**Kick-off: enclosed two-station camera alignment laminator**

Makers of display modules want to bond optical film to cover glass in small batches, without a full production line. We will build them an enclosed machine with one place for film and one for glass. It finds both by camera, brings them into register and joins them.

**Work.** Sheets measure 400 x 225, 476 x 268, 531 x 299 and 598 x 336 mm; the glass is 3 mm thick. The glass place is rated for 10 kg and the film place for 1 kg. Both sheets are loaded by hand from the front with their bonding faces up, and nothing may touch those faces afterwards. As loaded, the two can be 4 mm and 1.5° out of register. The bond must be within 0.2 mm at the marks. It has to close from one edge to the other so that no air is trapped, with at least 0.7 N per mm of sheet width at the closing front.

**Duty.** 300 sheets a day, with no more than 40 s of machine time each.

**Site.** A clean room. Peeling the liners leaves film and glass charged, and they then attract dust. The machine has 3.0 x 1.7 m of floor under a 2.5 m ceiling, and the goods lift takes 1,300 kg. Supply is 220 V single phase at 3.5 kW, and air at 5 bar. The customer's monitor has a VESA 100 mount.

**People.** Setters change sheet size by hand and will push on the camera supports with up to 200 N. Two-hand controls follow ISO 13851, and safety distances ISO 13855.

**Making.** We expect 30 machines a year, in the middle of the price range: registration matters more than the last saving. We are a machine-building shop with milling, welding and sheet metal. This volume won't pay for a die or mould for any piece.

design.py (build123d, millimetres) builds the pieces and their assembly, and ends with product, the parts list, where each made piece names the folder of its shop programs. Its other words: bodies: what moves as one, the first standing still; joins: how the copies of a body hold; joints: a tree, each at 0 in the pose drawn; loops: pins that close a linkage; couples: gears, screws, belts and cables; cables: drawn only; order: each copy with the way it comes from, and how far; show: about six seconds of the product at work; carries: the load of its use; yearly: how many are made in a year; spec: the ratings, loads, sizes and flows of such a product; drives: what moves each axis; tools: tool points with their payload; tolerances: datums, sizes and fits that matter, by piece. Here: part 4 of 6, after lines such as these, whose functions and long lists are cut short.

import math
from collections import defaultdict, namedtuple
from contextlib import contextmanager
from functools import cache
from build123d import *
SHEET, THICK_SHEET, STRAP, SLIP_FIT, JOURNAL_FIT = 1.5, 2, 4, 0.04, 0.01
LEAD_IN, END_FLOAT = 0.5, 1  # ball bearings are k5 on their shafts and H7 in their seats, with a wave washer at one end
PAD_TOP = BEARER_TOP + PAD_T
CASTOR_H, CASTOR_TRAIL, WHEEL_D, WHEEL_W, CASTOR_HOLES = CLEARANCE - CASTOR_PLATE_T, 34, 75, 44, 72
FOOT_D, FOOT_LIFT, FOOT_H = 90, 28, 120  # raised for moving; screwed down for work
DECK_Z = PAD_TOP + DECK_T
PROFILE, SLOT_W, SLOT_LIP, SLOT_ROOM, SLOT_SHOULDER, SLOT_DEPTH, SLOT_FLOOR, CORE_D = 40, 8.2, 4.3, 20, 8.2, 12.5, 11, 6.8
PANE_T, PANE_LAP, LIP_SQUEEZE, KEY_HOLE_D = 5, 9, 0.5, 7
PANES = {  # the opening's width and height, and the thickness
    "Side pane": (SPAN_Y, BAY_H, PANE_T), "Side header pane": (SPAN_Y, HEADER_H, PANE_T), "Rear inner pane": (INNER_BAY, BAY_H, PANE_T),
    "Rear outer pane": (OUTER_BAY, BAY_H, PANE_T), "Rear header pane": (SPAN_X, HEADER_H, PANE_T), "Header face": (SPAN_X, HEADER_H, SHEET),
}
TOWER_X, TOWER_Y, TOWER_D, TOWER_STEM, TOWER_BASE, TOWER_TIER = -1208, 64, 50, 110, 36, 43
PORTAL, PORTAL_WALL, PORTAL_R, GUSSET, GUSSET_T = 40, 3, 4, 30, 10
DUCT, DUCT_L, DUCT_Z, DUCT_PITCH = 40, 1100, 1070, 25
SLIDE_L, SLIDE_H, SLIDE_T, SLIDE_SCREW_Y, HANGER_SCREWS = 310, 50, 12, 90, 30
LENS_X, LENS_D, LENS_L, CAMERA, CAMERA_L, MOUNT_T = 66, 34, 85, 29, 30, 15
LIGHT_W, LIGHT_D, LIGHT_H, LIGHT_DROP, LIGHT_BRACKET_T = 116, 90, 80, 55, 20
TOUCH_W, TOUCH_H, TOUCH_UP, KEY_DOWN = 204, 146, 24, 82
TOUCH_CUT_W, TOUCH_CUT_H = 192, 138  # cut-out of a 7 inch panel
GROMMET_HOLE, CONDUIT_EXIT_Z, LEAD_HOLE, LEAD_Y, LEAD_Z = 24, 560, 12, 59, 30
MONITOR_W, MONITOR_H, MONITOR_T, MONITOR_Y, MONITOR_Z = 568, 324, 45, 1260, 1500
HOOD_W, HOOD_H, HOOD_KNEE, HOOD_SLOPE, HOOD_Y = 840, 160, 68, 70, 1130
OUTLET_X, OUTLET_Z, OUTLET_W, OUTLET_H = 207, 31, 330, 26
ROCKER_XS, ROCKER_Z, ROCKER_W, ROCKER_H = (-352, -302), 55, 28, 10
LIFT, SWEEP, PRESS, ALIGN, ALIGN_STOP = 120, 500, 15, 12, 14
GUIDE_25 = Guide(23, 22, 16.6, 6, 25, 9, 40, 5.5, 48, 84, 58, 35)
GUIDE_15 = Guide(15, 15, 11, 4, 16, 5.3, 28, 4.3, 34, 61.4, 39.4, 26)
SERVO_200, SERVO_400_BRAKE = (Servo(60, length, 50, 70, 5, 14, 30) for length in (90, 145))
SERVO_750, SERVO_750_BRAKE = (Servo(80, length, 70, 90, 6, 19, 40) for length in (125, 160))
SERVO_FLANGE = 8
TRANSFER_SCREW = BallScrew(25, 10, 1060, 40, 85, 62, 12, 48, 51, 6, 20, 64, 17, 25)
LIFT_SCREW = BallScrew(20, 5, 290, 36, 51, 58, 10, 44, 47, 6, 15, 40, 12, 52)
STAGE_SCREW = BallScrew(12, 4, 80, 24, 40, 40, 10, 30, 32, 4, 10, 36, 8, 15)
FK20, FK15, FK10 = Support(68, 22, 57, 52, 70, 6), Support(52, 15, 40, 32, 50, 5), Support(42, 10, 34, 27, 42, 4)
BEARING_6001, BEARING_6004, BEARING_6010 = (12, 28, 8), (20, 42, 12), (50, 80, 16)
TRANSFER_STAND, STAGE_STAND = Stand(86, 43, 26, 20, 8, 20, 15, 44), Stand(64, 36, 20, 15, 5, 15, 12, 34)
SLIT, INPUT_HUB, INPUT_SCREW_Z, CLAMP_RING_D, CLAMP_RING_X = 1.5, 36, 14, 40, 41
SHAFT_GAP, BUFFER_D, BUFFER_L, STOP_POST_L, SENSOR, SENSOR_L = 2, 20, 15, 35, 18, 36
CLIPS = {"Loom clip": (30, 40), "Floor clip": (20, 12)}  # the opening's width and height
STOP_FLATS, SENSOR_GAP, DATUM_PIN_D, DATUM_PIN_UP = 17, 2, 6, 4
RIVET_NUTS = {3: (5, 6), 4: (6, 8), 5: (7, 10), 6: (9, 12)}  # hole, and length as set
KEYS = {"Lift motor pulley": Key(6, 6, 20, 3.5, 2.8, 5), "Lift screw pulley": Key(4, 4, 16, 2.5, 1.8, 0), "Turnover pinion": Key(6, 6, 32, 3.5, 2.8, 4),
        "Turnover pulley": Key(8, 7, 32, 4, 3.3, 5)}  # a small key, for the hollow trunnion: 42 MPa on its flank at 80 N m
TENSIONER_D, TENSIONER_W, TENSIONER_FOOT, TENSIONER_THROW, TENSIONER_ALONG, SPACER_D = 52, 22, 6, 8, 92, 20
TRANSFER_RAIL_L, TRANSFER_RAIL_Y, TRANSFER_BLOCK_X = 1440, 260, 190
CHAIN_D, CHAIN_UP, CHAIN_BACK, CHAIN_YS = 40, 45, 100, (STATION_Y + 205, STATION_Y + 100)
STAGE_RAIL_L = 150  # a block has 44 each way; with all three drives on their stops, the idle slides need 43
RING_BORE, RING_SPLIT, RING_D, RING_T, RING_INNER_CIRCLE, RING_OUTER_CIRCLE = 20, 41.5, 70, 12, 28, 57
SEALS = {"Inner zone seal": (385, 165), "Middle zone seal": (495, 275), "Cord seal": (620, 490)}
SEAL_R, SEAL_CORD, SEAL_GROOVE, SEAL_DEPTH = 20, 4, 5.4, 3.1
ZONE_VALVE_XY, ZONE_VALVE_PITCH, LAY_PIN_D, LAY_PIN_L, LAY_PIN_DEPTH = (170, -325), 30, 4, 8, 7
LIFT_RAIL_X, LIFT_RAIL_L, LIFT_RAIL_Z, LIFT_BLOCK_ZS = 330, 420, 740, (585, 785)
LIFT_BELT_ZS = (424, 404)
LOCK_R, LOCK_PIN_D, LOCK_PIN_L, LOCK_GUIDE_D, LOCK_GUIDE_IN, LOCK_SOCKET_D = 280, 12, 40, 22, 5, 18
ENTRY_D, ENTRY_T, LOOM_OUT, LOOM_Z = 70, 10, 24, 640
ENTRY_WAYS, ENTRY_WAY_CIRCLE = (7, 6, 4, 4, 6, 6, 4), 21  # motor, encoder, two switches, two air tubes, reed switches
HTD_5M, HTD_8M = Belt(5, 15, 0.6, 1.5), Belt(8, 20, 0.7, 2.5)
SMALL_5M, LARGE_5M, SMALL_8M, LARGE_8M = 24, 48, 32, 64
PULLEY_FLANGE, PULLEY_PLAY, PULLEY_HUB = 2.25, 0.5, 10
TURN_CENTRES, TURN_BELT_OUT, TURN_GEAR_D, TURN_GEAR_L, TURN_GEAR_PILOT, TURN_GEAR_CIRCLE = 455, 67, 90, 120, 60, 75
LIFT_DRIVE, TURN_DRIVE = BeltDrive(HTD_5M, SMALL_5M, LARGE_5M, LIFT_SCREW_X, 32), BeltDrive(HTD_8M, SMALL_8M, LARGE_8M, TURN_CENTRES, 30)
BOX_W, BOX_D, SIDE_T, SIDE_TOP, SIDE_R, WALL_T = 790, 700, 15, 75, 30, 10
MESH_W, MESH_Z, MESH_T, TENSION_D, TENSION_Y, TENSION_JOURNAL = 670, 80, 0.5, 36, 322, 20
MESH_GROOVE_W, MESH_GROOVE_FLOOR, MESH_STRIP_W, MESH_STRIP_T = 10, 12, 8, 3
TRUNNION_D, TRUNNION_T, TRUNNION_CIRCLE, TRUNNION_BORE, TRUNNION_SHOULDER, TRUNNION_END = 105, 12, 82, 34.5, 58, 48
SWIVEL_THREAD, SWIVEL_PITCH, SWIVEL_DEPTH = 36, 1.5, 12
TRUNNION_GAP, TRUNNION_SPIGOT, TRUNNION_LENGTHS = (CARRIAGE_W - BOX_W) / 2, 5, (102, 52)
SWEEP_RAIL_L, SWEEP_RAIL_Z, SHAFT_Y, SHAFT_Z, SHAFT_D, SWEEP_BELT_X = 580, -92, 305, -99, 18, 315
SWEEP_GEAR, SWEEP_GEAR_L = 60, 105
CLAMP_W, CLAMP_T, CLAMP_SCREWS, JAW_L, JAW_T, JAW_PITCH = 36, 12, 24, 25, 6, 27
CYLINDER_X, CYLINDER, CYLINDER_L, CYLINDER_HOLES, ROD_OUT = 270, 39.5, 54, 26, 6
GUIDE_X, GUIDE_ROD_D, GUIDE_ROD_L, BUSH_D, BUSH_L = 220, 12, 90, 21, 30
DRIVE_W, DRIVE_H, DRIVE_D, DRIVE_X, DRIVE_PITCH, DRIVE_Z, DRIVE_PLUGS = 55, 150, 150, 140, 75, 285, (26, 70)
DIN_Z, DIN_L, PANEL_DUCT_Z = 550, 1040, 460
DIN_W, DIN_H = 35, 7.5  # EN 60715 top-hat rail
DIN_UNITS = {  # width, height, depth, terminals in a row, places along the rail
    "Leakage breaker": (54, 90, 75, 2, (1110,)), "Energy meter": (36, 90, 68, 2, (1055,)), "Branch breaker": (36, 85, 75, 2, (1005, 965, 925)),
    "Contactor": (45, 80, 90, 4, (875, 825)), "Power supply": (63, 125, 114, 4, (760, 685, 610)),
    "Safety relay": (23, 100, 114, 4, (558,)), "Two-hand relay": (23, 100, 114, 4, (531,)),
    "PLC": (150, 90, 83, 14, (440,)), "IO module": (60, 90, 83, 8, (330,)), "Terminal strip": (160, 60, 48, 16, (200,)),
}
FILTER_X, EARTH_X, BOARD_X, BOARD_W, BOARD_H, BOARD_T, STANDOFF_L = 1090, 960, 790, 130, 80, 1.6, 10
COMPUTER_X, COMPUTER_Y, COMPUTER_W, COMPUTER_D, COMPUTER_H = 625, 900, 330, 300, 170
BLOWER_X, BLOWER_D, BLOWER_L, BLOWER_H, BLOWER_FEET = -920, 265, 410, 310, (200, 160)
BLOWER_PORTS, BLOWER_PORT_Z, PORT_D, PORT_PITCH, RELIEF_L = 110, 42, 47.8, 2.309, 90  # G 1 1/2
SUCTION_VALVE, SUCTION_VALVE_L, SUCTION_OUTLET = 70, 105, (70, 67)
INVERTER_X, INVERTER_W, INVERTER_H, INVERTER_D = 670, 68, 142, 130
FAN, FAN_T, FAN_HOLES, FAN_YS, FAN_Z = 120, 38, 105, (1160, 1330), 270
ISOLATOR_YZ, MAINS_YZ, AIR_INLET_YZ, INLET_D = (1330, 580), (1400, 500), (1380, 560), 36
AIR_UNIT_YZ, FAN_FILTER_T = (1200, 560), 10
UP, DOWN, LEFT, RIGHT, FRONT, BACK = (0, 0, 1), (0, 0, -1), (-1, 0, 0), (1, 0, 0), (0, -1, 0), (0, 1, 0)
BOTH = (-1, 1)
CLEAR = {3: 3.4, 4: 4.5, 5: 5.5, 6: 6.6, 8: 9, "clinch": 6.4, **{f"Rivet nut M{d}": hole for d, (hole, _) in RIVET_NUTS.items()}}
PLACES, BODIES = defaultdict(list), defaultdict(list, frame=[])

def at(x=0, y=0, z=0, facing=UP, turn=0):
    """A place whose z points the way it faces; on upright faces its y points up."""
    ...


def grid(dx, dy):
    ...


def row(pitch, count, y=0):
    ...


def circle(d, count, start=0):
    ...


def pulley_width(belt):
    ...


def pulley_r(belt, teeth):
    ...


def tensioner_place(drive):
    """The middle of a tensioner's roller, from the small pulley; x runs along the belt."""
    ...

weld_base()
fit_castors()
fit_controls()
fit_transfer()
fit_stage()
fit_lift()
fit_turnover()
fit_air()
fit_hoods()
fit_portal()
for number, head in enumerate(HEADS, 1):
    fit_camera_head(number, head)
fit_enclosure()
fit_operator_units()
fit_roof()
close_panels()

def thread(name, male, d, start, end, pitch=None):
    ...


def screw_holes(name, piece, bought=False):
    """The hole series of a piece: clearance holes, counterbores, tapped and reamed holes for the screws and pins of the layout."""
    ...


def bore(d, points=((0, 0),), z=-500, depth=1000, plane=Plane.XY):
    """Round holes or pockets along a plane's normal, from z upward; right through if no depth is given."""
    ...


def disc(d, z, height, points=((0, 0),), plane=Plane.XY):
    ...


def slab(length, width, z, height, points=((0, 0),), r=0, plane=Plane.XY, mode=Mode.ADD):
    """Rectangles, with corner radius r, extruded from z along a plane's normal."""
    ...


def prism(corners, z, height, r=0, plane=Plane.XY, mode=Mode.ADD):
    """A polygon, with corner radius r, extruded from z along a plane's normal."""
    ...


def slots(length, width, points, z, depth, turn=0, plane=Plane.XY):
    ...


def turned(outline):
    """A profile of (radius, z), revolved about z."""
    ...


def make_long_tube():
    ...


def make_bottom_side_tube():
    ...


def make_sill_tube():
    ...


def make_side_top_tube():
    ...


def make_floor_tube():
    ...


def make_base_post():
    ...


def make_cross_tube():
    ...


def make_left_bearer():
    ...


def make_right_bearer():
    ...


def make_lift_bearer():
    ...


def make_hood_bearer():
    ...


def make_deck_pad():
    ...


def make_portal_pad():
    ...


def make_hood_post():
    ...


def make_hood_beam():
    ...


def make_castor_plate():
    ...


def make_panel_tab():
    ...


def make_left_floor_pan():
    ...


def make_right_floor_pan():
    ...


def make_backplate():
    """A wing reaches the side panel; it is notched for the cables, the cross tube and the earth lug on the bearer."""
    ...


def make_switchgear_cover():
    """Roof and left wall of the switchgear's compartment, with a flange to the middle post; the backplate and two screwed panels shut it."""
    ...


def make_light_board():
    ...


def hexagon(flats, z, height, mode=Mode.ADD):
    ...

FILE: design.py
def make_dowel_pin(d, length):
    with BuildPart() as pin:
        disc(d, 0, length)
        chamfer(pin.edges().filter_by(GeomType.CIRCLE), d / 10)
    return pin.part


def wave_washer(d, outside):
    """Drawn flat, at its fitted height"""
    with BuildPart() as washer:
        disc(outside, 0, END_FLOAT)
        bore(d)
    return washer.part


def make_shaft_wave_washer():
    return wave_washer(22, 27.8)


def make_trunnion_wave_washer():
    return wave_washer(71, 79.8)


def nut(name, d, flats, height, pitch=None):
    with BuildPart() as piece:
        hexagon(flats, 0, height)
        bore(d)
    thread(name, False, d, (0, 0, 0), (0, 0, height), pitch)
    return piece.part


def make_foot_nut():
    return nut("Foot nut", 16, 24, 14.8)


def make_tower_nut():
    return nut("Tower nut", 12, 18, 10.8)


def make_earth_nut():
    return nut("Earth nut", 6, 10, 5.2)


def make_yoke_nut():
    with BuildPart() as piece:
        add(nut("Yoke nut", 6, 10, 5.2))
        turned([(3, 5.2), (4.7, 5.2), (4, 7), (3, 7)])
    return piece.part


def make_rivet_nut(d):
    """As set, without its countersunk head and its folded collar"""
    hole, length = RIVET_NUTS[d]
    with BuildPart() as piece:
        disc(hole, -length, length)
        bore(d)
    thread(f"Rivet nut M{d}", False, d, (0, 0, d + 0.5 - length), (0, 0, -length))
    return piece.part


def make_key(pulley_name):
    key = KEYS[pulley_name]
    with BuildPart() as piece:
        with BuildSketch():
            SlotOverall(key.length, key.w)
        extrude(amount=key.h)
        chamfer(piece.edges().filter_by(Plane.XY), key.w / 20)
    return piece.part


def keyed(shaft, d, key, zs, plane=Plane.XZ):
    """A shaft along z with keyways on the side that a plane faces."""
    with BuildPart() as piece:
        add(shaft)
        slots(key.length, key.w, [(0, z) for z in zs], d / 2 - key.in_shaft, key.w, 90, plane)
    return piece.part


def make_clip(name):
    """The cables run along x; its foam pad is left out."""
    width, height = CLIPS[name]
    with BuildPart() as clip:
        slab(14, width + 30, 0, 3, r=3)
        slab(14, width + 6, 0, height + 3)
        slab(14, width, 0, height, mode=Mode.SUBTRACT)
        screw_holes(name, clip, True)
    return clip.part


def make_cable_carrier_bracket():
    with BuildPart() as bracket:
        slab(56, 24, 0, 6, r=4)
        slab(16, CHAIN_D + 12, 0, CHAIN_UP + CHAIN_D / 2 + 6)
        bore(CHAIN_D, [(0, CHAIN_UP)], plane=Plane.YZ)
        screw_holes("Cable carrier bracket", bracket, True)
    return bracket.part


def entry_ways():
    return [*circle(ENTRY_WAY_CIRCLE, len(ENTRY_WAYS) - 1), (0, 0)]


def make_cable_entry_plate():
    """It shuts the cable trunnion and turns with it."""
    with BuildPart() as piece:
        disc(ENTRY_D, 0, 3)
        hexagon(41, 0, ENTRY_T)
        stud("Cable entry plate", SWIVEL_THREAD, SWIVEL_DEPTH - 2 * SWIVEL_PITCH, SWIVEL_PITCH)
        for d, point in zip(ENTRY_WAYS, entry_ways()):
            bore(d, [point])
    return piece.part


def make_clinch_nut():
    with BuildPart() as piece:
        disc(8.7, 0, 2)
        disc(CLEAR["clinch"], -0.9, 0.9)
        bore(5)
    return piece.part


def make_slot_nut():
    """Drawn tight under the lips of a slot along x; the profile's face lies on z = 0."""
    with BuildPart() as piece:
        disc(19, -SLOT_SHOULDER + 0.1, SLOT_SHOULDER - SLOT_LIP - 0.1)
        Box(7.8, 20, 20, mode=Mode.INTERSECT)
        disc(7.8, -SLOT_LIP, 3)
        bore(6)
    thread("Slot nut", False, 6, (0, 0, 3 - SLOT_LIP), (0, 0, 0.1 - SLOT_SHOULDER))
    return piece.part


def make_slot_nut_bar():
    """It stays in its slot while the camera slide is set."""
    length, holes = 2 * SLIDE_SCREW_Y + 20, row(2 * SLIDE_SCREW_Y, 2)
    with BuildPart() as piece:
        slab(length, 16, -SLOT_SHOULDER + 0.1, SLOT_SHOULDER - SLOT_LIP - 0.1)
        slab(length, 7.8, -SLOT_LIP, 3)
        bore(6, holes)
    for x, _ in holes:
        thread("Slot nut bar", False, 6, (x, 0, 3 - SLOT_LIP), (x, 0, 0.1 - SLOT_SHOULDER))
    return piece.part

def stud(name, d, length, pitch=None):
    disc(d, -length, length)
    thread(name, True, d, (0, 0, 0), (0, 0, -length), pitch)


def standoff(name, d, flats, length, stud_l):
    with BuildPart() as piece:
        hexagon(flats, 0, length)
        stud(name, d, stud_l)
        screw_holes(name, piece, True)
    return piece.part


def make_stop_post():
    return standoff("Stop post", 6, STOP_FLATS, STOP_POST_L, 10)


def make_stop_dog():
    return standoff("Stop dog", 6, STOP_FLATS, 20, 10)


def make_board_standoff():
    return standoff("Board standoff", 3, 5, STANDOFF_L, 6)


def rubber_block(name, d, stud_l):
    with BuildPart() as piece:
        disc(BUFFER_D, 0, BUFFER_L)
        stud(name, d, stud_l)
        screw_holes(name, piece, True)
    return piece.part


def make_buffer():
    return rubber_block("Buffer", 6, 10)


def make_rubber_mount():
    return rubber_block("Rubber mount", 5, 10)


def knob(name, d, stud_l):
    with BuildPart() as piece:
        disc(d, 8, 10)
        bore(d / 4, circle(d * 1.12, 8))
        disc(11, 0, 8)
        stud(name, 5, stud_l)
    return piece.part


def make_hood_knob():
    return knob("Hood knob", 32, 10)


def make_light_knob():
    return knob("Light knob", 18, 16)


def make_castor_top():
    with BuildPart() as top:
        slab(CASTOR_HOLES + 22, CASTOR_HOLES + 22, -4, 4, r=8)
        disc(66, -9, 5)
        screw_holes("Castor top", top, True)
    return top.part


def make_castor_fork():
    axle = WHEEL_D / 2 - CASTOR_H
    with BuildPart() as fork:
        prism([(-32, -9), (-32, -18), (CASTOR_TRAIL - 10, axle - 12), (CASTOR_TRAIL + 13, axle - 10), (CASTOR_TRAIL, -9)], -WHEEL_W / 2 - 5, WHEEL_W + 10, 4, Plane.XZ)
        slab(200, WHEEL_W + 2, -100, 88, mode=Mode.SUBTRACT)
        disc(12, -WHEEL_W / 2 - 9, WHEEL_W + 18, [(CASTOR_TRAIL, axle)], Plane.XZ)
    return fork.part


def make_castor_wheel():
    axle = [(CASTOR_TRAIL, WHEEL_D / 2 - CASTOR_H)]
    with BuildPart() as wheel:
        disc(WHEEL_D, -WHEEL_W / 2, WHEEL_W, axle, Plane.XZ)
        fillet(wheel.edges().filter_by(GeomType.CIRCLE), 7)
        bore(12.1, axle, plane=Plane.XZ)
    return wheel.part


def make_levelling_foot():
    r = FOOT_D / 2
    with BuildPart() as foot:
        turned([(0, 0), (r - 3, 0), (r, 4), (r, 16), (r - 8, 24), (14, 32), (8, 32), (8, FOOT_H), (0, FOOT_H)])
        hexagon(24, 31, 14)
    thread("Levelling foot", True, 16, (0, 0, 45), (0, 0, FOOT_H))
    return foot.part


def make_gasket(name):
    """A channel that fills the slots round a pane; its lips are squeezed by the pane, and show at the upright edges."""
    width, height, t = PANES[name]
    groove = t - 2 * LIP_SQUEEZE
    with BuildPart() as channel:
        slab(width + 2 * SLOT_DEPTH, height + 2 * SLOT_DEPTH, -SLOT_W / 2, SLOT_W, r=5)
        slab(width + 2 * PANE_LAP, height + 2 * PANE_LAP, -groove / 2, groove, mode=Mode.SUBTRACT)
        slab(width - 4, height + 2, -SLOT_W / 2, SLOT_W, mode=Mode.SUBTRACT)
    return channel.part


def make_cord_seal(name):
    """Round cord, squeezed 22 % in its groove and drawn square"""
    length, width = SEALS[name]
    with BuildPart() as seal:
        slab(length + SEAL_CORD, width + SEAL_CORD, 0, SEAL_DEPTH + 0.5, r=SEAL_R + SEAL_CORD / 2)
        slab(length - SEAL_CORD + 1, width - SEAL_CORD + 1, 0, SEAL_CORD, r=SEAL_R - SEAL_CORD / 2, mode=Mode.SUBTRACT)
    return seal.part


def make_zone_valves():
    """Three ball valves on one inlet; their knobs face the operator."""
    with BuildPart() as block:
        add(flanged_case("Zone valves", 3 * ZONE_VALVE_PITCH + 6, 28, 28, 4 * ZONE_VALVE_PITCH + 2, 20))
        disc(16, -22, 8, row(ZONE_VALVE_PITCH, 3, 16), Plane.XZ)
    return block.part


def make_table_elbow():
    with BuildPart() as elbow:
        hexagon(17, 0, 6)
        disc(18, 6, 22)
        disc(18, 0, 28, [(0, 18)], Plane.YZ)
        stud("Table elbow", 12, 9)
        bore(8, z=-9, depth=31)
        bore(10, [(0, 18)], 0, 28, Plane.YZ)
    return elbow.part


def make_mesh():
    """It goes three quarters round each tension roller, and ends on the floor of the groove."""
    r, wall = TENSION_D / 2, MESH_GROOVE_W / 2
    floor, mouth = TENSION_Y - MESH_GROOVE_FLOOR, TENSION_Y - r + MESH_T
    with BuildPart() as mesh:
        with BuildSketch(Plane.YZ):
            with Locations((TENSION_Y, 0)):
                Circle(r + MESH_T)
                Circle(r, mode=Mode.SUBTRACT)
            with Locations((TENSION_Y, MESH_T - wall)):
                Rectangle(2 * r, 2 * r, align=(Align.MAX, Align.MIN), mode=Mode.SUBTRACT)
            Polygon((mouth, -wall), (floor, -wall), (floor, wall - MESH_T), (floor - MESH_T, wall - MESH_T), (floor - MESH_T, MESH_T - wall), (mouth, MESH_T - wall), align=None)
            with Locations((0, r)):
                Rectangle(TENSION_Y, MESH_T, align=Align.MIN)
            mirror(about=Plane.YZ)
        extrude(amount=MESH_W / 2, both=True)
        screw_holes("Mesh", mesh, True)
    return mesh.part


def make_roller_seal():
    """Foam tape on the rim, squeezed by a third under a tension roller."""
    with BuildPart() as tape:
        slab(MESH_W, 10, 0, 1.5)
    return tape.part


# ------------------------------------------------------------------ Bought: guides, bearings and drives


def rail_outline(guide, play=0):
    w, n, h = guide.w / 2 + play, guide.waist / 2 + play, guide.h
    half = [(w, 0), (w, 0.45 * h), (n, 0.58 * h), (n, 0.68 * h), (w, 0.8 * h), (w, h + play)]
    return half + [(-y, z) for y, z in half[::-1]]


def guide_rail(name, guide, length):
    with BuildPart() as rail:
        prism(rail_outline(guide), -length / 2, length, plane=Plane.YZ)
        screw_holes(name, rail, True)
    return rail.part


def guide_block(name, guide):
    with BuildPart() as block:
        slab(guide.steel_l, guide.block_w, guide.gap, guide.top - guide.gap)
        slab(guide.block_l, guide.block_w - 1, guide.gap, guide.top - guide.gap - 1.5)  # end caps and wipers
        prism(rail_outline(guide, 0.1), -guide.block_l, 2 * guide.block_l, plane=Plane.YZ, mode=Mode.SUBTRACT)
        screw_holes(name, block, True)
    return block.part


def make_transfer_rail():
    return guide_rail("Transfer rail", GUIDE_25, TRANSFER_RAIL_L)


def make_transfer_block():
    return guide_block("Transfer block", GUIDE_25)


def make_lift_rail():
    return guide_rail("Lift rail", GUIDE_25, LIFT_RAIL_L)


def make_lift_block():
    return guide_block("Lift block", GUIDE_25)


def make_stage_rail():
    return guide_rail("Stage rail", GUIDE_15, STAGE_RAIL_L)


def make_stage_block():
    return guide_block("Stage block", GUIDE_15)


def make_sweep_rail():
    return guide_rail("Sweep rail", GUIDE_15, SWEEP_RAIL_L)


def make_sweep_block():
    return guide_block("Sweep block", GUIDE_15)


def ring(name, d, outside, width):
    with BuildPart() as piece:
        disc(outside, 0, width)
        bore(d)
        chamfer(piece.edges().filter_by(GeomType.CIRCLE), 0.5)
        screw_holes(name, piece, True)
    return piece.part


def raceway(bearing, play=0):
    d, outside, width = bearing
    r, low, high = d / 2 + 0.16 * (outside - d) + play, width / 4 - play, 3 * width / 4 + play
    return [(r, 0), (r, low), (r + 1, low), (r + 1, high), (r, high), (r, width)]


def inner_ring(bearing):
    d, _, width = bearing
    with BuildPart() as piece:
        turned([(d / 2, 0), *raceway(bearing), (d / 2, width)])
        chamfer(piece.edges().filter_by(GeomType.CIRCLE).group_by(SortBy.RADIUS)[0], 0.5)
    return piece.part


def outer_ring(bearing):
    _, outside, width = bearing
    with BuildPart() as piece:
        turned([(outside / 2, 0), (outside / 2, width), *raceway(bearing, 0.05)[::-1]])
        chamfer(piece.edges().filter_by(GeomType.CIRCLE).group_by(SortBy.RADIUS)[-1], 0.5)
    return piece.part


def make_shaft_bearing_inner_ring():
    return inner_ring(BEARING_6001)


def make_shaft_bearing_outer_ring():
    return outer_ring(BEARING_6001)


def make_tail_bearing_inner_ring():
    return inner_ring(BEARING_6004)


def make_tail_bearing_outer_ring():
    return outer_ring(BEARING_6004)


def make_trunnion_bearing_inner_ring():
    return inner_ring(BEARING_6010)


def make_trunnion_bearing_outer_ring():
    return outer_ring(BEARING_6010)


def crossed_roller_ring(name, d, track):
    r, middle = track / 2, RING_T / 2
    with BuildPart() as piece:
        turned([(d / 2, 0), (r, 0), (r, middle - 3), (r + 3, middle), (r, middle + 3), (r, RING_T), (d / 2, RING_T)])
        screw_holes(name, piece, True)
    return piece.part


def make_pivot_bearing_inner_ring():
    return crossed_roller_ring("Pivot bearing inner ring", RING_BORE, RING_SPLIT)


def make_pivot_bearing_outer_ring():
    return crossed_roller_ring("Pivot bearing outer ring", RING_D, RING_SPLIT + 0.2)


def servo_plugs(servo):
    """Where the power and the encoder plug stand on a motor's side."""
    return [(0, servo.frame / 2 + 14, 40 - servo.length), (0, servo.frame / 2 + 14, 13 - servo.length)]


def servo_case(name, servo):
    """The flange lies on z = 0 and the shaft points along z."""
    with BuildPart() as motor:
        with BuildSketch(Plane.XY.offset(-SERVO_FLANGE)) as stator:
            Rectangle(servo.frame, servo.frame)
            chamfer(stator.vertices(), 0.3 * servo.frame)
        extrude(amount=SERVO_FLANGE + 26 - servo.length)
        disc(servo.frame - 4, -servo.length, 26)  # encoder cap
        slab(servo.frame, servo.frame, -SERVO_FLANGE, SERVO_FLANGE, r=4)
        disc(servo.pilot - SLIP_FIT, 0, 3)
        for _, y, z in servo_plugs(servo):
            slab(20, 20, z - 9, 18, [(0, y - 10)])
        bore(0.55 * servo.frame + 1, z=30 - servo.length, depth=servo.length - 40)
        bore(servo.shaft + 0.1, z=8 - servo.length)
        screw_holes(name, motor, True)
    return motor.part


def servo_rotor(servo):
    with BuildPart() as rotor:
        disc(servo.shaft, 9 - servo.length, servo.length - 9 + servo.shaft_l)
        disc(0.55 * servo.frame, 30.2 - servo.length, servo.length - 40.4)
    return rotor.part


def ball_screw(name, screw):
    """The shoulder lies on z = 0, with the ball track above it, drawn plain."""
    with BuildPart() as shaft:
        disc(screw.d, 0, screw.thread)
        disc(screw.journal, -screw.journal_l, screw.journal_l)
        disc(screw.end, -screw.journal_l - screw.end_l, screw.end_l)
        if screw is TRANSFER_SCREW:
            disc(BEARING_6004[0] + JOURNAL_FIT, screw.thread, BEARING_6004[2] + 3)
    thread(name, True, screw.d, (0, 0, 0), (0, 0, screw.thread), screw.lead)
    thread(name, True, screw.journal, (0, 0, -screw.journal_l), (0, 0, 8 - screw.journal_l), 1)
    return shaft.part


def ball_nut(name, screw):
    with BuildPart() as piece:
        disc(screw.flange_d, -screw.flange_t, screw.flange_t)
        Box(screw.flange_d, screw.flats, 100, mode=Mode.INTERSECT)
        disc(screw.nut_d - SLIP_FIT, 0, screw.nut_l - screw.flange_t)
        bore(screw.d)
        screw_holes(name, piece, True)
    thread(name, False, screw.d, (0, 0, -screw.flange_t), (0, 0, screw.nut_l - screw.flange_t), screw.lead)
    return piece.part


def support_bearing(name, support, screw):
    """A flanged housing with a pair of angular contact bearings."""
    with BuildPart() as housing:
        slab(support.square, support.square, -support.flange_t, support.flange_t, r=4)
        disc(support.body_d - SLIP_FIT, -support.length, support.length)
        bore(screw.journal + 8.1)
        screw_holes(name, housing, True)
    return housing.part


def support_sleeve(name, support, screw):
    """The support's inner rings, collar and lock nut."""
    with BuildPart() as sleeve:
        disc(screw.journal + 8, -screw.journal_l, screw.journal_l)
        disc(screw.journal + 12, -screw.journal_l, screw.journal_l - support.length - 0.2)
        bore(screw.journal)
    thread(name, False, screw.journal, (0, 0, -screw.journal_l), (0, 0, 8 - screw.journal_l), 1)
    return sleeve.part


def slit(d, z, length, plane=Plane.XY):
    slab(d / 2, SLIT, z, length, [(d / 4, 0)], plane=plane, mode=Mode.SUBTRACT)


def coupling(name, d, screw, servo):
    """A disc coupling with two clamping hubs; the screw's end lies on z = 0."""
    hub = screw.end_l - 2
    with BuildPart() as piece:
        disc(d, 2, hub - 2)
        disc(d - 4, -4, 6)
        disc(d, -24, 20)
        bore(screw.end, z=-SHAFT_GAP)
        bore(servo.shaft, z=-24, depth=24 - SHAFT_GAP)
        slit(d, 2, hub)
        slit(d, -24, 20)
        screw_holes(name, piece, True)
    return piece.part


def make_transfer_motor():
    return servo_case("Transfer motor", SERVO_750)


def make_transfer_rotor():
    return servo_rotor(SERVO_750)


def make_stage_motor():
    return servo_case("Stage motor", SERVO_200)


def make_stage_rotor():
    return servo_rotor(SERVO_200)


def make_lift_motor():
    return servo_case("Lift motor", SERVO_750_BRAKE)


def make_lift_rotor():
    key = KEYS["Lift motor pulley"]
    return keyed(servo_rotor(SERVO_750_BRAKE), SERVO_750.shaft, key, [PAD_TOP - LIFT_BELT_ZS[0] - key.z], Plane(at(facing=BACK)))


def make_turnover_motor():
    return servo_case("Turnover motor", SERVO_400_BRAKE)


def make_turnover_rotor():
    return servo_rotor(SERVO_400_BRAKE)


def make_sweep_motor():
    return servo_case("Sweep motor", SERVO_400_BRAKE)


def make_sweep_rotor():
    return servo_rotor(SERVO_400_BRAKE)


def make_transfer_ball_screw():
    return ball_screw("Transfer ball screw", TRANSFER_SCREW)


def make_transfer_ball_nut():
    return ball_nut("Transfer ball nut", TRANSFER_SCREW)


def make_transfer_support_bearing():
    return support_bearing("Transfer support bearing", FK20, TRANSFER_SCREW)


def make_transfer_support_sleeve():
    return support_sleeve("Transfer support sleeve", FK20, TRANSFER_SCREW)


def make_stage_ball_screw():
    return ball_screw("Stage ball screw", STAGE_SCREW)


def make_stage_ball_nut():
    return ball_nut("Stage ball nut", STAGE_SCREW)


def make_stage_support_bearing():
    return support_bearing("Stage support bearing", FK10, STAGE_SCREW)


def make_stage_support_sleeve():
    return support_sleeve("Stage support sleeve", FK10, STAGE_SCREW)


def make_lift_ball_screw():
    return keyed(ball_screw("Lift ball screw", LIFT_SCREW), LIFT_SCREW.end, KEYS["Lift screw pulley"], [z - DECK_Z - FK15.flange_t for z in LIFT_BELT_ZS])


def make_lift_ball_nut():
    return ball_nut("Lift ball nut", LIFT_SCREW)


def make_lift_support_bearing():
    return support_bearing("Lift support bearing", FK15, LIFT_SCREW)


def make_lift_support_sleeve():
    return support_sleeve("Lift support sleeve", FK15, LIFT_SCREW)


def make_transfer_coupling():
    return coupling("Transfer coupling", TRANSFER_STAND.coupling, TRANSFER_SCREW, SERVO_750)


def make_stage_coupling():
    return coupling("Stage coupling", STAGE_STAND.coupling, STAGE_SCREW, SERVO_200)


def pulley(name, belt, teeth, d, tracks=(0,)):
    """A flanged toothed pulley about the middle of its last track, with a hub and set screw above it."""
    r, width = pulley_r(belt, teeth), pulley_width(belt)
    hub_z = tracks[-1] + width / 2
    with BuildPart() as wheel:
        for z in tracks:
            with BuildSketch(Plane.XY.offset(z)):
                Circle(r)
                with PolarLocations(r, teeth):
                    Rectangle(0.8 * belt.pitch, 0.55 * belt.pitch, mode=Mode.SUBTRACT)
            extrude(amount=width / 2, both=True)
        for z in tracks:
            disc(2 * r + 5, z - width / 2, PULLEY_FLANGE)
            disc(2 * r + 5, z + width / 2 - PULLEY_FLANGE, PULLEY_FLANGE)
        disc(d + 14, hub_z, PULLEY_HUB)
        bore(5, [(0, hub_z + PULLEY_HUB / 2)], -r, r, Plane.XZ)
        thread(name, False, 5, (0, d / 2, hub_z + PULLEY_HUB / 2), (0, d / 2 + 7, hub_z + PULLEY_HUB / 2))
        bore(d + 0.02)
        if key := KEYS.get(name):
            slab(key.w + 0.02, 2 * key.in_hub, -100, 200, [(0, -d / 2)], mode=Mode.SUBTRACT)
    return wheel.part


def make_sweep_pulley():
    return pulley("Sweep pulley", HTD_5M, SMALL_5M, SHAFT_D)


def make_lift_motor_pulley():
    return pulley("Lift motor pulley", HTD_5M, SMALL_5M, SERVO_750.shaft, (-pulley_width(HTD_5M), 0))


def make_lift_screw_pulley():
    return pulley("Lift screw pulley", HTD_5M, LARGE_5M, LIFT_SCREW.end)


def make_turnover_pinion():
    return pulley("Turnover pinion", HTD_8M, SMALL_8M, 20)


def make_turnover_pulley():
    return pulley("Turnover pulley", HTD_8M, LARGE_8M, TRUNNION_END)


def toothed_belt(drive):
    """The belt's back, round a pulley at the origin, another along x, and under the tensioner; its teeth are left out."""
    belt = drive.belt
    centres = [Vector(), Vector(drive.centres, 0), tensioner_place(drive).position]
    radii = [pulley_r(belt, drive.small), pulley_r(belt, drive.large), -TENSIONER_D / 2 - belt.back]
    with BuildPart() as loop:
        with BuildSketch():
            for out, mode in ((belt.back, Mode.ADD), (0, Mode.SUBTRACT)):
                with BuildLine():
                    runs = []
                    for i, j in ((0, 1), (1, 2), (2, 0)):
                        span = centres[j] - centres[i]
                        normal = span.normalized().rotate(Axis.Z, -math.degrees(math.acos((radii[i] - radii[j]) / span.length)))
                        runs.append(Line(centres[i] + normal * (radii[i] + out), centres[j] + normal * (radii[j] + out)))
                    for run, following in zip(runs, runs[1:] + runs[:1]):
                        TangentArc(run @ 1, following @ 0, tangent=run % 1)
                make_face(mode=mode)
        extrude(amount=belt.width / 2, both=True)
    return loop.part


def make_sweep_belt():
    """The belt's back, round two like pulleys; its teeth are left out."""
    d = 2 * pulley_r(HTD_5M, SMALL_5M)
    with BuildPart() as loop:
        with BuildSketch(), Locations((SHAFT_Y, 0)):
            SlotCenterToCenter(2 * SHAFT_Y, d + 2 * HTD_5M.back)
            SlotCenterToCenter(2 * SHAFT_Y, d, mode=Mode.SUBTRACT)
        extrude(amount=HTD_5M.width / 2, both=True)
    return loop.part


def make_lift_belt():
    return toothed_belt(LIFT_DRIVE)


def make_turnover_belt():
    return toothed_belt(TURN_DRIVE)


def motor_adapter(z):
    """A gearbox's flange for a 60 mm servo, with the room for its input hub."""
    slab(SERVO_400_BRAKE.frame, SERVO_400_BRAKE.frame, z, 30, r=4)
    bore(SERVO_400_BRAKE.pilot, z=z, depth=4)
    bore(INPUT_HUB + 0.2, z=z, depth=50)
    bore(8, [(SERVO_400_BRAKE.shaft / 2 + 4.5, z + INPUT_SCREW_Z)], -SERVO_400_BRAKE.frame, SERVO_400_BRAKE.frame, Plane.XZ)  # reaches the hub's screw


def gearbox_input(name, z, sun_end):
    with BuildPart() as hub:
        disc(INPUT_HUB, z + 6, 43.5)
        disc(10, z + 45, sun_end - z - 45)
        bore(SERVO_400_BRAKE.shaft, z=z, depth=SERVO_400_BRAKE.shaft_l + 2)
        slit(INPUT_HUB, z, SERVO_400_BRAKE.shaft_l + 2)
        screw_holes(name, hub, True)
    return hub.part


def make_belt_tensioner():
    """About its screw; the roller runs on a ball bearing round the eccentric hub, and is drawn as one with it"""
    with BuildPart() as unit:
        disc(SPACER_D, 0, TENSIONER_FOOT + TENSIONER_W + 1)
        disc(TENSIONER_D, TENSIONER_FOOT, TENSIONER_W, [(-TENSIONER_THROW, 0)])
        screw_holes("Belt tensioner", unit, True)
    return unit.part


def make_belt_clamp_plate():
    with BuildPart() as jaw:
        slab(CLAMP_W, JAW_L, 0, JAW_T, r=2)
        slab(HTD_5M.width + 1, 3, 0, 2.2, [(0, y) for y, _ in row(HTD_5M.pitch, JAW_L // HTD_5M.pitch)], mode=Mode.SUBTRACT)
        slots(CLEAR[4] + 2, CLEAR[4], row(CLAMP_SCREWS, 2), 0, JAW_T, 90)
    return jaw.part


def make_turnover_gearbox():
    with BuildPart() as case:
        disc(TURN_GEAR_D, 30 - TURN_GEAR_L, TURN_GEAR_L - 30)
        disc(TURN_GEAR_PILOT - SLIP_FIT, 0, 3)
        motor_adapter(-TURN_GEAR_L)
        bore(50.2, z=50 - TURN_GEAR_L, depth=TURN_GEAR_L - 70)
        bore(20.1, z=-20)
        screw_holes("Turnover gearbox", case, True)
    return case.part


def make_turnover_gearbox_input():
    return gearbox_input("Turnover gearbox input", -TURN_GEAR_L, -50)


def make_turnover_gearbox_output():
    with BuildPart() as carrier:
        disc(50, 50.2 - TURN_GEAR_L, TURN_GEAR_L - 70.4)
        disc(20, -21, 21 + TURN_BELT_OUT - TRUNNION_GAP + pulley_width(HTD_8M) / 2 + PULLEY_HUB)
        bore(10.2, z=-TURN_GEAR_L, depth=TURN_GEAR_L - 49.8)  # for the sun wheel
    key = KEYS["Turnover pinion"]
    return keyed(carrier.part, 20, key, [TURN_BELT_OUT - TRUNNION_GAP + key.z])


def make_sweep_gearbox():
    """A right-angle gearbox about its hollow output, which runs along x."""
    with BuildPart() as case:
        Box(SWEEP_GEAR + 10, SWEEP_GEAR, SWEEP_GEAR + 10)
        disc(SWEEP_GEAR - 2, -SWEEP_GEAR_L, SWEEP_GEAR_L)
        motor_adapter(-SWEEP_GEAR_L)
        bore(10.2, z=-SWEEP_GEAR_L, depth=SWEEP_GEAR_L)
        bore(26.1, plane=Plane.YZ)
        screw_holes("Sweep gearbox", case, True)
    return case.part


def make_sweep_gearbox_input():
    return gearbox_input("Sweep gearbox input", -SWEEP_GEAR_L, -14)


def make_sweep_gearbox_output():
    with BuildPart() as hollow:
        disc(26, -CLAMP_RING_X, 2 * CLAMP_RING_X, plane=Plane.YZ)
        for x, _ in row(2 * CLAMP_RING_X, 2):
            disc(CLAMP_RING_D, x - 5.8, 11.6, plane=Plane.YZ)
            slit(CLAMP_RING_D, -x - 5.8, 11.6, Plane.ZY)
        bore(SHAFT_D, plane=Plane.YZ)
        screw_holes("Sweep gearbox output", hollow, True)
    return hollow.part


def cylinder(name):
    with BuildPart() as body:
        slab(CYLINDER, CYLINDER, 0, CYLINDER_L, r=4)
        bore(25, z=12, depth=PRESS + 12)
        bore(10.1, z=12)
        bore(5, [(0, 13), (0, PRESS + 23)], 0, CYLINDER, Plane.XZ)  # air ports
        screw_holes(name, body, True)
    return body.part


def cylinder_rod(name):
    with BuildPart() as piston:
        disc(24.9, 12, 12)
        disc(10, 12, CYLINDER_L + ROD_OUT - 12)
        screw_holes(name, piston, True)
    return piston.part


def make_ball_bush():
    with BuildPart() as bush:
        disc(42, 0, 6)
        disc(BUSH_D, 0, BUSH_L)
        bore(GUIDE_ROD_D + SLIP_FIT)
        screw_holes("Ball bush", bush, True)
    return bush.part


def make_press_cylinder():
    return cylinder("Press cylinder")


def make_press_cylinder_rod():
    return cylinder_rod("Press cylinder rod")


def make_lock_cylinder():
    return cylinder("Lock cylinder")


def make_lock_cylinder_rod():
    return cylinder_rod("Lock cylinder rod")


def make_lock_pin():
    """Its cone draws the box in from 1.5 off."""
    r = (LOCK_PIN_D - SLIP_FIT) / 2
    with BuildPart() as pin:
        turned([(0, 0), (r, 0), (r, LOCK_PIN_L - 5), (r - 1.5, LOCK_PIN_L), (0, LOCK_PIN_L)])
        stud("Lock pin", 6, 8)
    return pin.part


def lock_bush(d, length, floor):
    """Outside p6, with a lead-in."""
    with BuildPart() as bush:
        disc(d + 0.03, 0, length)
        chamfer(bush.edges().filter_by(GeomType.CIRCLE), 0.5)
        bore(LOCK_PIN_D, z=floor)
    return bush.part


def make_lock_guide_bush():
    return lock_bush(LOCK_GUIDE_D, LOCK_PIN_L, 0)


def make_lock_socket():
    return lock_bush(LOCK_SOCKET_D, SIDE_T, 2)


def make_guide_rod():
    with BuildPart() as shaft:
        disc(GUIDE_ROD_D, -GUIDE_ROD_L, GUIDE_ROD_L)
        chamfer(shaft.edges().filter_by(GeomType.CIRCLE), 0.5)
        screw_holes("Guide rod", shaft, True)
    return shaft.part


def make_swivel_spigot():
    with BuildPart() as spigot:
        disc(TRUNNION_BORE, 0, 12)
        stud("Swivel spigot", SWIVEL_THREAD, SWIVEL_DEPTH - 2 * SWIVEL_PITCH, SWIVEL_PITCH)
        disc(TRUNNION_END - 4, 0, 3)
        disc(TRUNNION_BORE + 5, 8, 4)
        bore(TRUNNION_BORE - 6)
    return spigot.part


def make_swivel_elbow():
    with BuildPart() as elbow:
        disc(TRUNNION_END, 3.2, 46)
        disc(32, -36, 36, [(0, 30)], Plane.XZ)
        bore(TRUNNION_BORE + 0.1, z=0, depth=45)
        bore(TRUNNION_BORE + 5.1, z=7.9, depth=4.2)
        bore(26, [(0, 30)], -36, 36, Plane.XZ)
    return elbow.part


# ------------------------------------------------------------------ Bought: optics, controls and air


def make_camera():
    """C-mount, 1 inch x 32, in the face on z = 0."""
    with BuildPart() as camera:
        slab(CAMERA, CAMERA, 0, CAMERA_L, r=2)
        slab(16, 14, CAMERA_L, 6)
        bore(25.4, z=0, depth=4.5)
        screw_holes("Camera", camera, True)
    thread("Camera", False, 25.4, (0, 0, 0), (0, 0, 4.5), 0.794)
    return camera.part


def make_lens():
    with BuildPart() as lens:
        disc(CAMERA - 1, -LENS_L, LENS_L)
        for z, height in ((-LENS_L, 30), (-52, 20), (-29, 22)):  # hood, focus ring and iris ring
            disc(LENS_D, z, height)
        bore(LENS_D - 6, z=-LENS_L, depth=4)
        disc(25.4, 0, 4)
    thread("Lens", True, 25.4, (0, 0, 0), (0, 0, 4), 0.794)
    return lens.part


def make_coaxial_light():
    with BuildPart() as light:
        slab(LIGHT_W, LIGHT_D, 0, LIGHT_H, r=3)
        slab(60, 60, 0, LIGHT_H, mode=Mode.SUBTRACT)
        slab(8, 4, 0, LIGHT_H - 16, [(LIGHT_W / 2, y) for y, _ in row(10, 7)], mode=Mode.SUBTRACT)  # cooling fins
        disc(7, -LIGHT_D / 2 - 2, 2, [(LIGHT_W / 2 - 14, LIGHT_H - 28)], Plane.XZ)  # the head of its cover screw
        screw_holes("Coaxial light", light, True)
    return light.part


def make_coaxial_light_glass():
    with BuildPart() as splitter:
        prism([(-30, 9), (30, 69), (30, 71), (-30, 11)], -30, 60, plane=Plane.XZ)
    return splitter.part


def make_monitor():
    with BuildPart() as monitor:
        slab(MONITOR_W, MONITOR_H, -18, 18, r=4)
        slab(320, 200, -MONITOR_T, MONITOR_T, r=20)
        slab(MONITOR_W - 18, MONITOR_H - 22, -2, 2, [(0, 2)], mode=Mode.SUBTRACT)
        screw_holes("Monitor", monitor, True)
    return monitor.part


def make_monitor_screen():
    with BuildPart() as screen:
        slab(MONITOR_W - 21, MONITOR_H - 25, -2, 1.5, [(0, 2)])
    return screen.part


def make_touch_panel():
    with BuildPart() as panel:
        slab(TOUCH_W, TOUCH_H, 0, 6, r=4)
        slab(TOUCH_CUT_W - 1, TOUCH_CUT_H - 1, -30, 30)
        slab(154, 86, 4, 2, [(0, 4)], mode=Mode.SUBTRACT)
        screw_holes("Touch panel", panel, True)
    return panel.part


def make_touch_screen():
    with BuildPart() as screen:
        slab(151, 83, 4, 1.5, [(0, 4)])
    return screen.part


def make_touch_panel_clamp():
    with BuildPart() as strap:
        slab(TOUCH_W, 40, -32, 32 - THICK_SHEET)
        slab(TOUCH_CUT_W - 1, TOUCH_CUT_H - 1, -30, 30, mode=Mode.SUBTRACT)
        screw_holes("Touch panel clamp", strap, True)
    return strap.part


def make_tower_stem():
    """A folding foot, a tube and the lamps' base."""
    with BuildPart() as stem:
        disc(36, 0, 8)
        slab(22, 24, 8, 22)
        disc(38, -13, 26, [(0, 30)], Plane.XZ)
        disc(12, -16, 32, [(0, 30)], Plane.XZ)
        disc(24, 40, 32)
        disc(20, 72, TOWER_STEM - 72)
        turned([(0, TOWER_STEM - 12), (13, TOWER_STEM - 12), (13, TOWER_STEM), (TOWER_D / 2, TOWER_STEM + 5), (TOWER_D / 2, TOWER_STEM + TOWER_BASE), (0, TOWER_STEM + TOWER_BASE)])
        stud("Tower stem", 12, 18)
    return stem.part


def make_tower_lamp():
    with BuildPart() as lamp:
        disc(TOWER_D, 0, TOWER_TIER)
        chamfer(lamp.edges().sort_by(Axis.Z)[-1], 1)
    return lamp.part


def panel_switch(name, collar):
    """A 22 mm operator with its contact block."""
    with BuildPart() as body:
        disc(29.5, 0, collar)
        stud(name, 22, 14, 1.5)
        slab(14, 16, -44, 30)
    return body.part


def make_emergency_stop():
    return panel_switch("Emergency stop", 8)


def make_emergency_stop_head():
    with BuildPart() as head:
        turned([(0, 8), (10, 8), (10, 17), (17, 21), (17, 29), (13, 33), (0, 34)])
    return head.part


def make_start_button():
    return panel_switch("Start button", 12)


def make_vacuum_button():
    return panel_switch("Vacuum button", 12)


def make_button_cap():
    with BuildPart() as cap:
        turned([(0, 12), (19, 12), (19, 15), (12, 19), (0, 20)])
    return cap.part


def make_key_switch():
    with BuildPart() as switch:
        add(panel_switch("Key switch", 8))
        disc(15, 8, 4)
        slab(2, 9, 8, 4, mode=Mode.SUBTRACT)
    return switch.part


def make_switch_nut(name):
    return nut(name, 22, 26, 5, 1.5)


def bulkhead(name, d):
    with BuildPart() as body:
        hexagon(24, 0, 12)
        disc(22, 12, 10)
        stud(name, 20, 10, 1.5)
        bore(d)
    return body.part


def make_cable_gland():
    return bulkhead("Cable gland", 14.2)


def make_air_inlet():
    return bulkhead("Air inlet", 10.2)


def make_bulkhead_nut(name):
    return nut(name, 20, 24, 5, 1.5)


def grommet(hole, wall):
    r = hole / 2
    with BuildPart() as piece:
        turned([(r - 2.5, -wall - 2), (r, -wall - 2), (r + 0.7, -wall), (r, -wall), (r, 0), (r + 2.5, 0), (r + 1.5, 2.5), (r - 2.5, 2.5)])
    return piece.part


def make_post_grommet():
    return grommet(GROMMET_HOLE, PORTAL_WALL)


def make_lead_grommet():
    return grommet(LEAD_HOLE, THICK_SHEET)


def make_rocker_switch():
    with BuildPart() as switch:
        slab(ROCKER_W + 4, ROCKER_H + 3, 0, 2, r=1)
        prism([(-12, 2), (12, 2), (12, 6), (0, 3.5), (-12, 3)], -4, 8, plane=Plane.XZ)
        slab(ROCKER_W - 0.3, ROCKER_H - 0.3, -14, 14)
        prism([(-ROCKER_W / 2 - 0.5, -SHEET), (1 - ROCKER_W / 2, -8), (ROCKER_W / 2 - 1, -8), (ROCKER_W / 2 + 0.5, -SHEET)], -2.5, 5, plane=Plane.XZ)
    return switch.part


def make_cross_flow_fan():
    """A scroll that draws from above and blows toward -y, with its motor at one end."""
    axis = [(0, 48)]
    with BuildPart() as scroll:
        prism([(-55, 0), (42, 0), (42, 70), (20, 90), (-25, 90), (-55, 50)], -OUTLET_W / 2 - 4, OUTLET_W + 8, plane=Plane.YZ)
        disc(56, OUTLET_W / 2, 34, axis, Plane.YZ)
        bore(68, axis, -OUTLET_W / 2, OUTLET_W, Plane.YZ)
        slab(OUTLET_W, 55, 16, OUTLET_H, [(0, -30)], mode=Mode.SUBTRACT)
        slab(OUTLET_W, 36, 60, 40, mode=Mode.SUBTRACT)
        screw_holes("Cross-flow fan", scroll, True)
    return scroll.part


def make_cross_flow_impeller():
    with BuildPart() as impeller:
        with BuildSketch(Plane.YZ):
            with Locations((0, 48)), PolarLocations(25, 14):
                Rectangle(9, 1, rotation=30)
        extrude(amount=OUTLET_W / 2 - 3, both=True)
        for x in (2 - OUTLET_W / 2, -1, OUTLET_W / 2 - 4):
            disc(60, x, 2, [(0, 48)], Plane.YZ)
        disc(6, -OUTLET_W / 2, OUTLET_W, [(0, 48)], Plane.YZ)
    return impeller.part


def make_ionising_bar():
    with BuildPart() as bar:
        slab(HOOD_W - 70, 18, 0, 15)
        disc(2, 15, 10, row(60, 12))
        screw_holes("Ionising bar", bar, True)
    return bar.part


def make_wiring_duct():
    """Slotted on both sides; it runs along y."""
    with BuildPart() as duct:
        slab(DUCT, DUCT_L, 0, DUCT)
        slab(DUCT - 3, DUCT_L, 2, DUCT, mode=Mode.SUBTRACT)
        slab(DUCT, 10, 8, DUCT - 14, [(0, y) for y, _ in row(DUCT_PITCH, DUCT_L // DUCT_PITCH - 1)], mode=Mode.SUBTRACT)
        screw_holes("Wiring duct", duct, True)
    return duct.part


def make_din_rail():
    half = [(13.5, 0), (13.5, DIN_H - 1), (DIN_W / 2, DIN_H - 1), (DIN_W / 2, DIN_H), (12.5, DIN_H), (12.5, 1)]
    with BuildPart() as rail:
        prism(half + [(-y, z) for y, z in half[::-1]], -DIN_L / 2, DIN_L, plane=Plane.YZ)
        screw_holes("DIN rail", rail, True)
    return rail.part


def make_din_unit(name):
    """A case with a raised front and a row of terminals on each shoulder; its catches hook behind the rail's lips."""
    width, height, depth, ways, _ = DIN_UNITS[name]
    with BuildPart() as case:
        slab(width, height, 4, depth - 18)
        slab(width, min(45, height - 28), depth - 14, 14)
        slab(width, DIN_W + 0.2, DIN_H - 1.1, 1.1, mode=Mode.SUBTRACT)
        slab(width, DIN_W - 1.2, 0, DIN_H, mode=Mode.SUBTRACT)
        bore(4, [point for s in BOTH for point in row(width / ways, ways, s * (height / 2 - 7))], depth - 18, 4)
    return case.part


def flanged_case(name, length, width, height, flange_l, flange_w, flange_t=4):
    with BuildPart() as case:
        slab(length, width, 0, height, r=2)
        slab(flange_l, flange_w, 0, flange_t, r=2)
        screw_holes(name, case, True)
    return case.part


def make_servo_drive():
    with BuildPart() as drive:
        add(flanged_case("Servo drive", DRIVE_W, DRIVE_H, DRIVE_D, DRIVE_W, DRIVE_H + 28))
        slab(12, DRIVE_H, 15, 6, [(DRIVE_W / 2, 0)], mode=Mode.SUBTRACT)
        slab(14, 44, DRIVE_D, 10, grid(*DRIVE_PLUGS))  # plugs for mains, motor, bus and encoder
    return drive.part


def make_mains_filter():
    return flanged_case("Mains filter", 70, 120, 55, 98, 60, 2)


def make_earth_bar():
    with BuildPart() as bar:
        slab(12, 136, 0, 12)
        bore(5, [(y, 6) for y, _ in row(13, 8)], plane=Plane.YZ)
        screw_holes("Earth bar", bar, True)
    return bar.part


def make_earth_tag():
    with BuildPart() as tag:
        disc(12, 0, 1)
        slab(6, 16, 0, 1, [(0, -8)])
        slab(6, 8, 0, 4, [(0, -12)])
        screw_holes("Earth tag", tag, True)
    return tag.part


def make_vision_computer():
    with BuildPart() as computer:
        add(flanged_case("Vision computer", COMPUTER_W, COMPUTER_D, COMPUTER_H, COMPUTER_W + 44, COMPUTER_D - 30, 2))
        slab(12, COMPUTER_D, COMPUTER_H - 15, 15, row(24, 13), mode=Mode.SUBTRACT)
    return computer.part


def make_blower():
    """A side channel at the front, the motor behind it, and two silencers whose G 1 1/2 ports face the rear."""
    axis, ports = [(0, BLOWER_H - BLOWER_D / 2)], row(BLOWER_PORTS, 2, BLOWER_PORT_Z)
    with BuildPart() as blower:
        disc(BLOWER_D, BLOWER_L / 2 - 110, 110, axis, Plane.XZ)
        fillet(blower.edges().filter_by(GeomType.CIRCLE), 30)
        disc(150, -BLOWER_L / 2, BLOWER_L - 100, axis, Plane.XZ)
        slab(72, BLOWER_L - 80, 0, 84, row(BLOWER_PORTS, 2, 40), 6)
        slab(BLOWER_FEET[0] + 26, BLOWER_FEET[1] + 26, 0, 4, r=6)
        bore(PORT_D, ports, -BLOWER_L / 2, 50, Plane.XZ)
        screw_holes("Blower", blower, True)
    for x, z in ports:
        thread("Blower", False, PORT_D, (x, BLOWER_L / 2, z), (x, BLOWER_L / 2 - 25, z), PORT_PITCH)
    return blower.part

def make_vacuum_relief_valve():
    """The box leaks through 840 mm2 at the ends of the mesh bars. At about 19 Hz the blower draws 33 m3/h through them, with 8 mbar
    at this tee and 1.5 in the box: 30 N on the largest film, and 3 mm of sag. The valve opens at 15 mbar, which is 3 in the box
    and 6 mm of sag; the roller lies 8 behind the mesh.
    """
    with BuildPart() as valve:
        stud("Vacuum relief valve", PORT_D, 20, PORT_PITCH)
        disc(58, 0, RELIEF_L)
        disc(50, -80, 80, [(0, 34)], Plane.XZ)
        bore(40)
        bore(40, [(0, 34)], -70, 70, Plane.XZ)  # up to the valve's disc
        bore(PORT_D, z=RELIEF_L - 25)
    thread("Vacuum relief valve", False, PORT_D, (0, 0, RELIEF_L), (0, 0, RELIEF_L - 25), PORT_PITCH)
    return valve.part


def make_suction_valve():
    """It joins the hose to the blower, or to the room by the vent in its end, while the blower runs on."""
    top, along = SUCTION_OUTLET
    with BuildPart() as valve:
        stud("Suction valve", PORT_D, 20, PORT_PITCH)
        slab(SUCTION_VALVE, SUCTION_VALVE, 0, SUCTION_VALVE_L, r=8)
        disc(32, -top, top, [(0, along)], Plane.XZ)
        disc(50, -SUCTION_VALVE / 2 - 55, 55, [(0, along)], Plane.YZ)  # coil
        bore(40, z=-20, depth=along + 35)
        bore(26, [(0, along)], -top, top, Plane.XZ)
        bore(40, z=SUCTION_VALVE_L - 15)
    return valve.part


def make_exhaust_filter():
    with BuildPart() as cartridge:
        stud("Exhaust filter", PORT_D, 20, PORT_PITCH)
        hexagon(55, 0, 12)
        disc(80, 12, 120)
        bore(40, z=-20, depth=145)
    return cartridge.part


def make_blower_inverter():
    return flanged_case("Blower inverter", INVERTER_W, INVERTER_H, INVERTER_D, INVERTER_W, INVERTER_H + 28)


def make_dump_valve():
    with BuildPart() as valve:
        add(flanged_case("Dump valve", 60, 44, 56, 90, 30))
        slab(30, 34, 14, 30, [(0, 39)], 2)  # coil
        disc(20, 22, 40, [(0, 28)], Plane.XZ)  # silencer
    return valve.part


def make_fan_filter():
    """A louvred frame over a filter mat, which is left out"""
    with BuildPart() as frame:
        slab(FAN + 4, FAN + 4, 0, FAN_FILTER_T, r=6)
        slab(94, 100, 0, FAN_FILTER_T - 2, r=4, mode=Mode.SUBTRACT)
        slots(88, 6, [(0, y) for y, _ in row(10, 10)], 0, FAN_FILTER_T)
        screw_holes("Fan filter", frame, True)
    return frame.part


def make_air_preparation_unit():
    """The air enters at +x."""
    with BuildPart() as unit:
        slab(162, 40, 0, 4, r=3)
        slab(126, 44, 0, 52, r=4)
        disc(38, 0, 105, [(-41, 28), (5, 28)], Plane.XZ)  # filter bowls
        disc(34, -58, 40, [(-41, 28)], Plane.XZ)  # regulator knob
        disc(30, -42, 24, [(45, 28)], Plane.XZ)  # shut-off knob
        bore(7, [(45, 35)])  # for a padlock
        disc(40, 52, 8, [(-41, 0)])  # gauge
        bore(11.4, [(0, 28)], 51, 12, Plane.YZ)  # G 1/4 inlet
        screw_holes("Air preparation unit", unit, True)
    return unit.part


def make_valve_manifold():
    with BuildPart() as manifold:
        add(flanged_case("Valve manifold", 96, 56, 26, 122, 30))
        slab(18, 84, 26, 30, row(22, 4), 2)
    return manifold.part


def make_precision_regulator():
    with BuildPart() as regulator:
        add(flanged_case("Precision regulator", 42, 42, 44, 68, 24))
        slab(42, 42, 44, 28, r=6)  # pilot valves and their control
    return regulator.part


def make_vacuum_ejector():
    return flanged_case("Vacuum ejector", 46, 50, 36, 72, 24)


def make_pressure_switch():
    return flanged_case("Pressure switch", 30, 30, 34, 56, 20)


def make_proximity_switch():
    """It senses at its +x end."""
    with BuildPart() as switch:
        slab(SENSOR_L, SENSOR, 0, SENSOR, r=1)
        screw_holes("Proximity switch", switch, True)
    return switch.part


def make_cabinet_fan():
    with BuildPart() as fan:
        slab(FAN, FAN, -FAN_T, FAN_T, r=6)
        bore(FAN - 4)
        disc(44, -FAN_T, FAN_T - 4)
        with Locations((0, 0, -FAN_T / 2)), PolarLocations(38, 7):
            Box(36, 26, 1.5, rotation=(50, 0, 0))
        slab(FAN - 2, 6, -FAN_T, 3)
        screw_holes("Cabinet fan", fan, True)
    return fan.part


def make_mains_inlet():
    with BuildPart() as inlet:
        slab(52, 52, -10, 10, r=4)
        disc(INLET_D, -45, 48)
        bore(INLET_D - 6, z=-22, depth=25)
        disc(4, -22, 18, circle(16, 3))
        screw_holes("Mains inlet", inlet, True)
    return inlet.part


def make_isolator():
    with BuildPart() as body:
        slab(62, 62, -62, 62, r=4)
        disc(8, 0, SHEET)
        screw_holes("Isolator", body, True)
    return body.part


def make_isolator_handle():
    with BuildPart() as handle:
        slab(64, 64, 0, 3, r=4)
        disc(48, 3, 10)
        slab(12, 52, 13, 14, r=4)
        screw_holes("Isolator handle", handle, True)
    return handle.part


# ------------------------------------------------------------------ Assembly


def copies(name, piece):
    return [place * piece for place in PLACES[name]]


if __name__ == "__main__":
    assembly = Compound(children=[
        *copies("Long tube", make_long_tube()),  # Long tube
        *copies("Bottom side tube", make_bottom_side_tube()),  # Bottom side tube
        *copies("Floor tube", make_floor_tube()),  # Floor tube
        *copies("Castor plate", make_castor_plate()),  # Castor plate
        *copies("Base post", make_base_post()),  # Base post
        *copies("Cross tube", make_cross_tube()),  # Cross tube
        *copies("Left bearer", make_left_bearer()),  # Left bearer
        *copies("Deck pad", make_deck_pad()),  # Deck pad
        *copies("Portal pad", make_portal_pad()),  # Portal pad
        *copies("Right bearer", make_right_bearer()),  # Right bearer
        *copies("Lift bearer", make_lift_bearer()),  # Lift bearer
        *copies("Hood bearer", make_hood_bearer()),  # Hood bearer
        *copies("Hood post", make_hood_post()),  # Hood post
        *copies("Hood beam", make_hood_beam()),  # Hood beam
        *copies("Sill tube", make_sill_tube()),  # Sill tube
        *copies("Side top tube", make_side_top_tube()),  # Side top tube
        *copies("Panel tab", make_panel_tab()),  # Panel tab
        *copies("Castor top", make_castor_top()),  # Castor top
        *copies("Castor fork", make_castor_fork()),  # Castor fork
        *copies("Castor wheel", make_castor_wheel()),  # Castor wheel
        *copies("Levelling foot", make_levelling_foot()),  # Levelling foot
        *copies("Foot nut", make_foot_nut()),  # Foot nut
        *copies("Left floor pan", make_left_floor_pan()),  # Left floor pan
        *copies("Rivet nut M5", make_rivet_nut(5)),  # Rivet nut M5
        *copies("Right floor pan", make_right_floor_pan()),  # Right floor pan
        *copies("Rubber mount", make_rubber_mount()),  # Rubber mount
        *copies("Blower", make_blower()),  # Blower
        *copies("Vacuum relief valve", make_vacuum_relief_valve()),  # Vacuum relief valve
        *copies("Suction valve", make_suction_valve()),  # Suction valve
        *copies("Exhaust filter", make_exhaust_filter()),  # Exhaust filter
        *copies("Vision computer", make_vision_computer()),  # Vision computer
        *copies("Rivet nut M4", make_rivet_nut(4)),  # Rivet nut M4
        *copies("Backplate", make_backplate()),  # Backplate
        *copies("Clinch nut", make_clinch_nut()),  # Clinch nut
        *copies("Servo drive", make_servo_drive()),  # Servo drive
        *copies("Blower inverter", make_blower_inverter()),  # Blower inverter
        *copies("Mains filter", make_mains_filter()),  # Mains filter
        *copies("Earth bar", make_earth_bar()),  # Earth bar
        *copies("Rivet nut M3", make_rivet_nut(3)),  # Rivet nut M3
        *copies("Board standoff", make_board_standoff()),  # Board standoff
        *copies("Light board", make_light_board()),  # Light board
        *copies("Wiring duct", make_wiring_duct()),  # Wiring duct
        *copies("DIN rail", make_din_rail()),  # DIN rail
        *copies("Leakage breaker", make_din_unit("Leakage breaker")),  # Leakage breaker
        *copies("Energy meter", make_din_unit("Energy meter")),  # Energy meter
        *copies("Branch breaker", make_din_unit("Branch breaker")),  # Branch breaker
        *copies("Contactor", make_din_unit("Contactor")),  # Contactor
        *copies("Power supply", make_din_unit("Power supply")),  # Power supply
        *copies("Safety relay", make_din_unit("Safety relay")),  # Safety relay
        *copies("Two-hand relay", make_din_unit("Two-hand relay")),  # Two-hand relay
        *copies("PLC", make_din_unit("PLC")),  # PLC
        *copies("IO module", make_din_unit("IO module")),  # IO module
        *copies("Terminal strip", make_din_unit("Terminal strip")),  # Terminal strip
        *copies("Rivet nut M6", make_rivet_nut(6)),  # Rivet nut M6
        *copies("Earth tag", make_earth_tag()),  # Earth tag
        *copies("Switchgear cover", make_switchgear_cover()),  # Switchgear cover
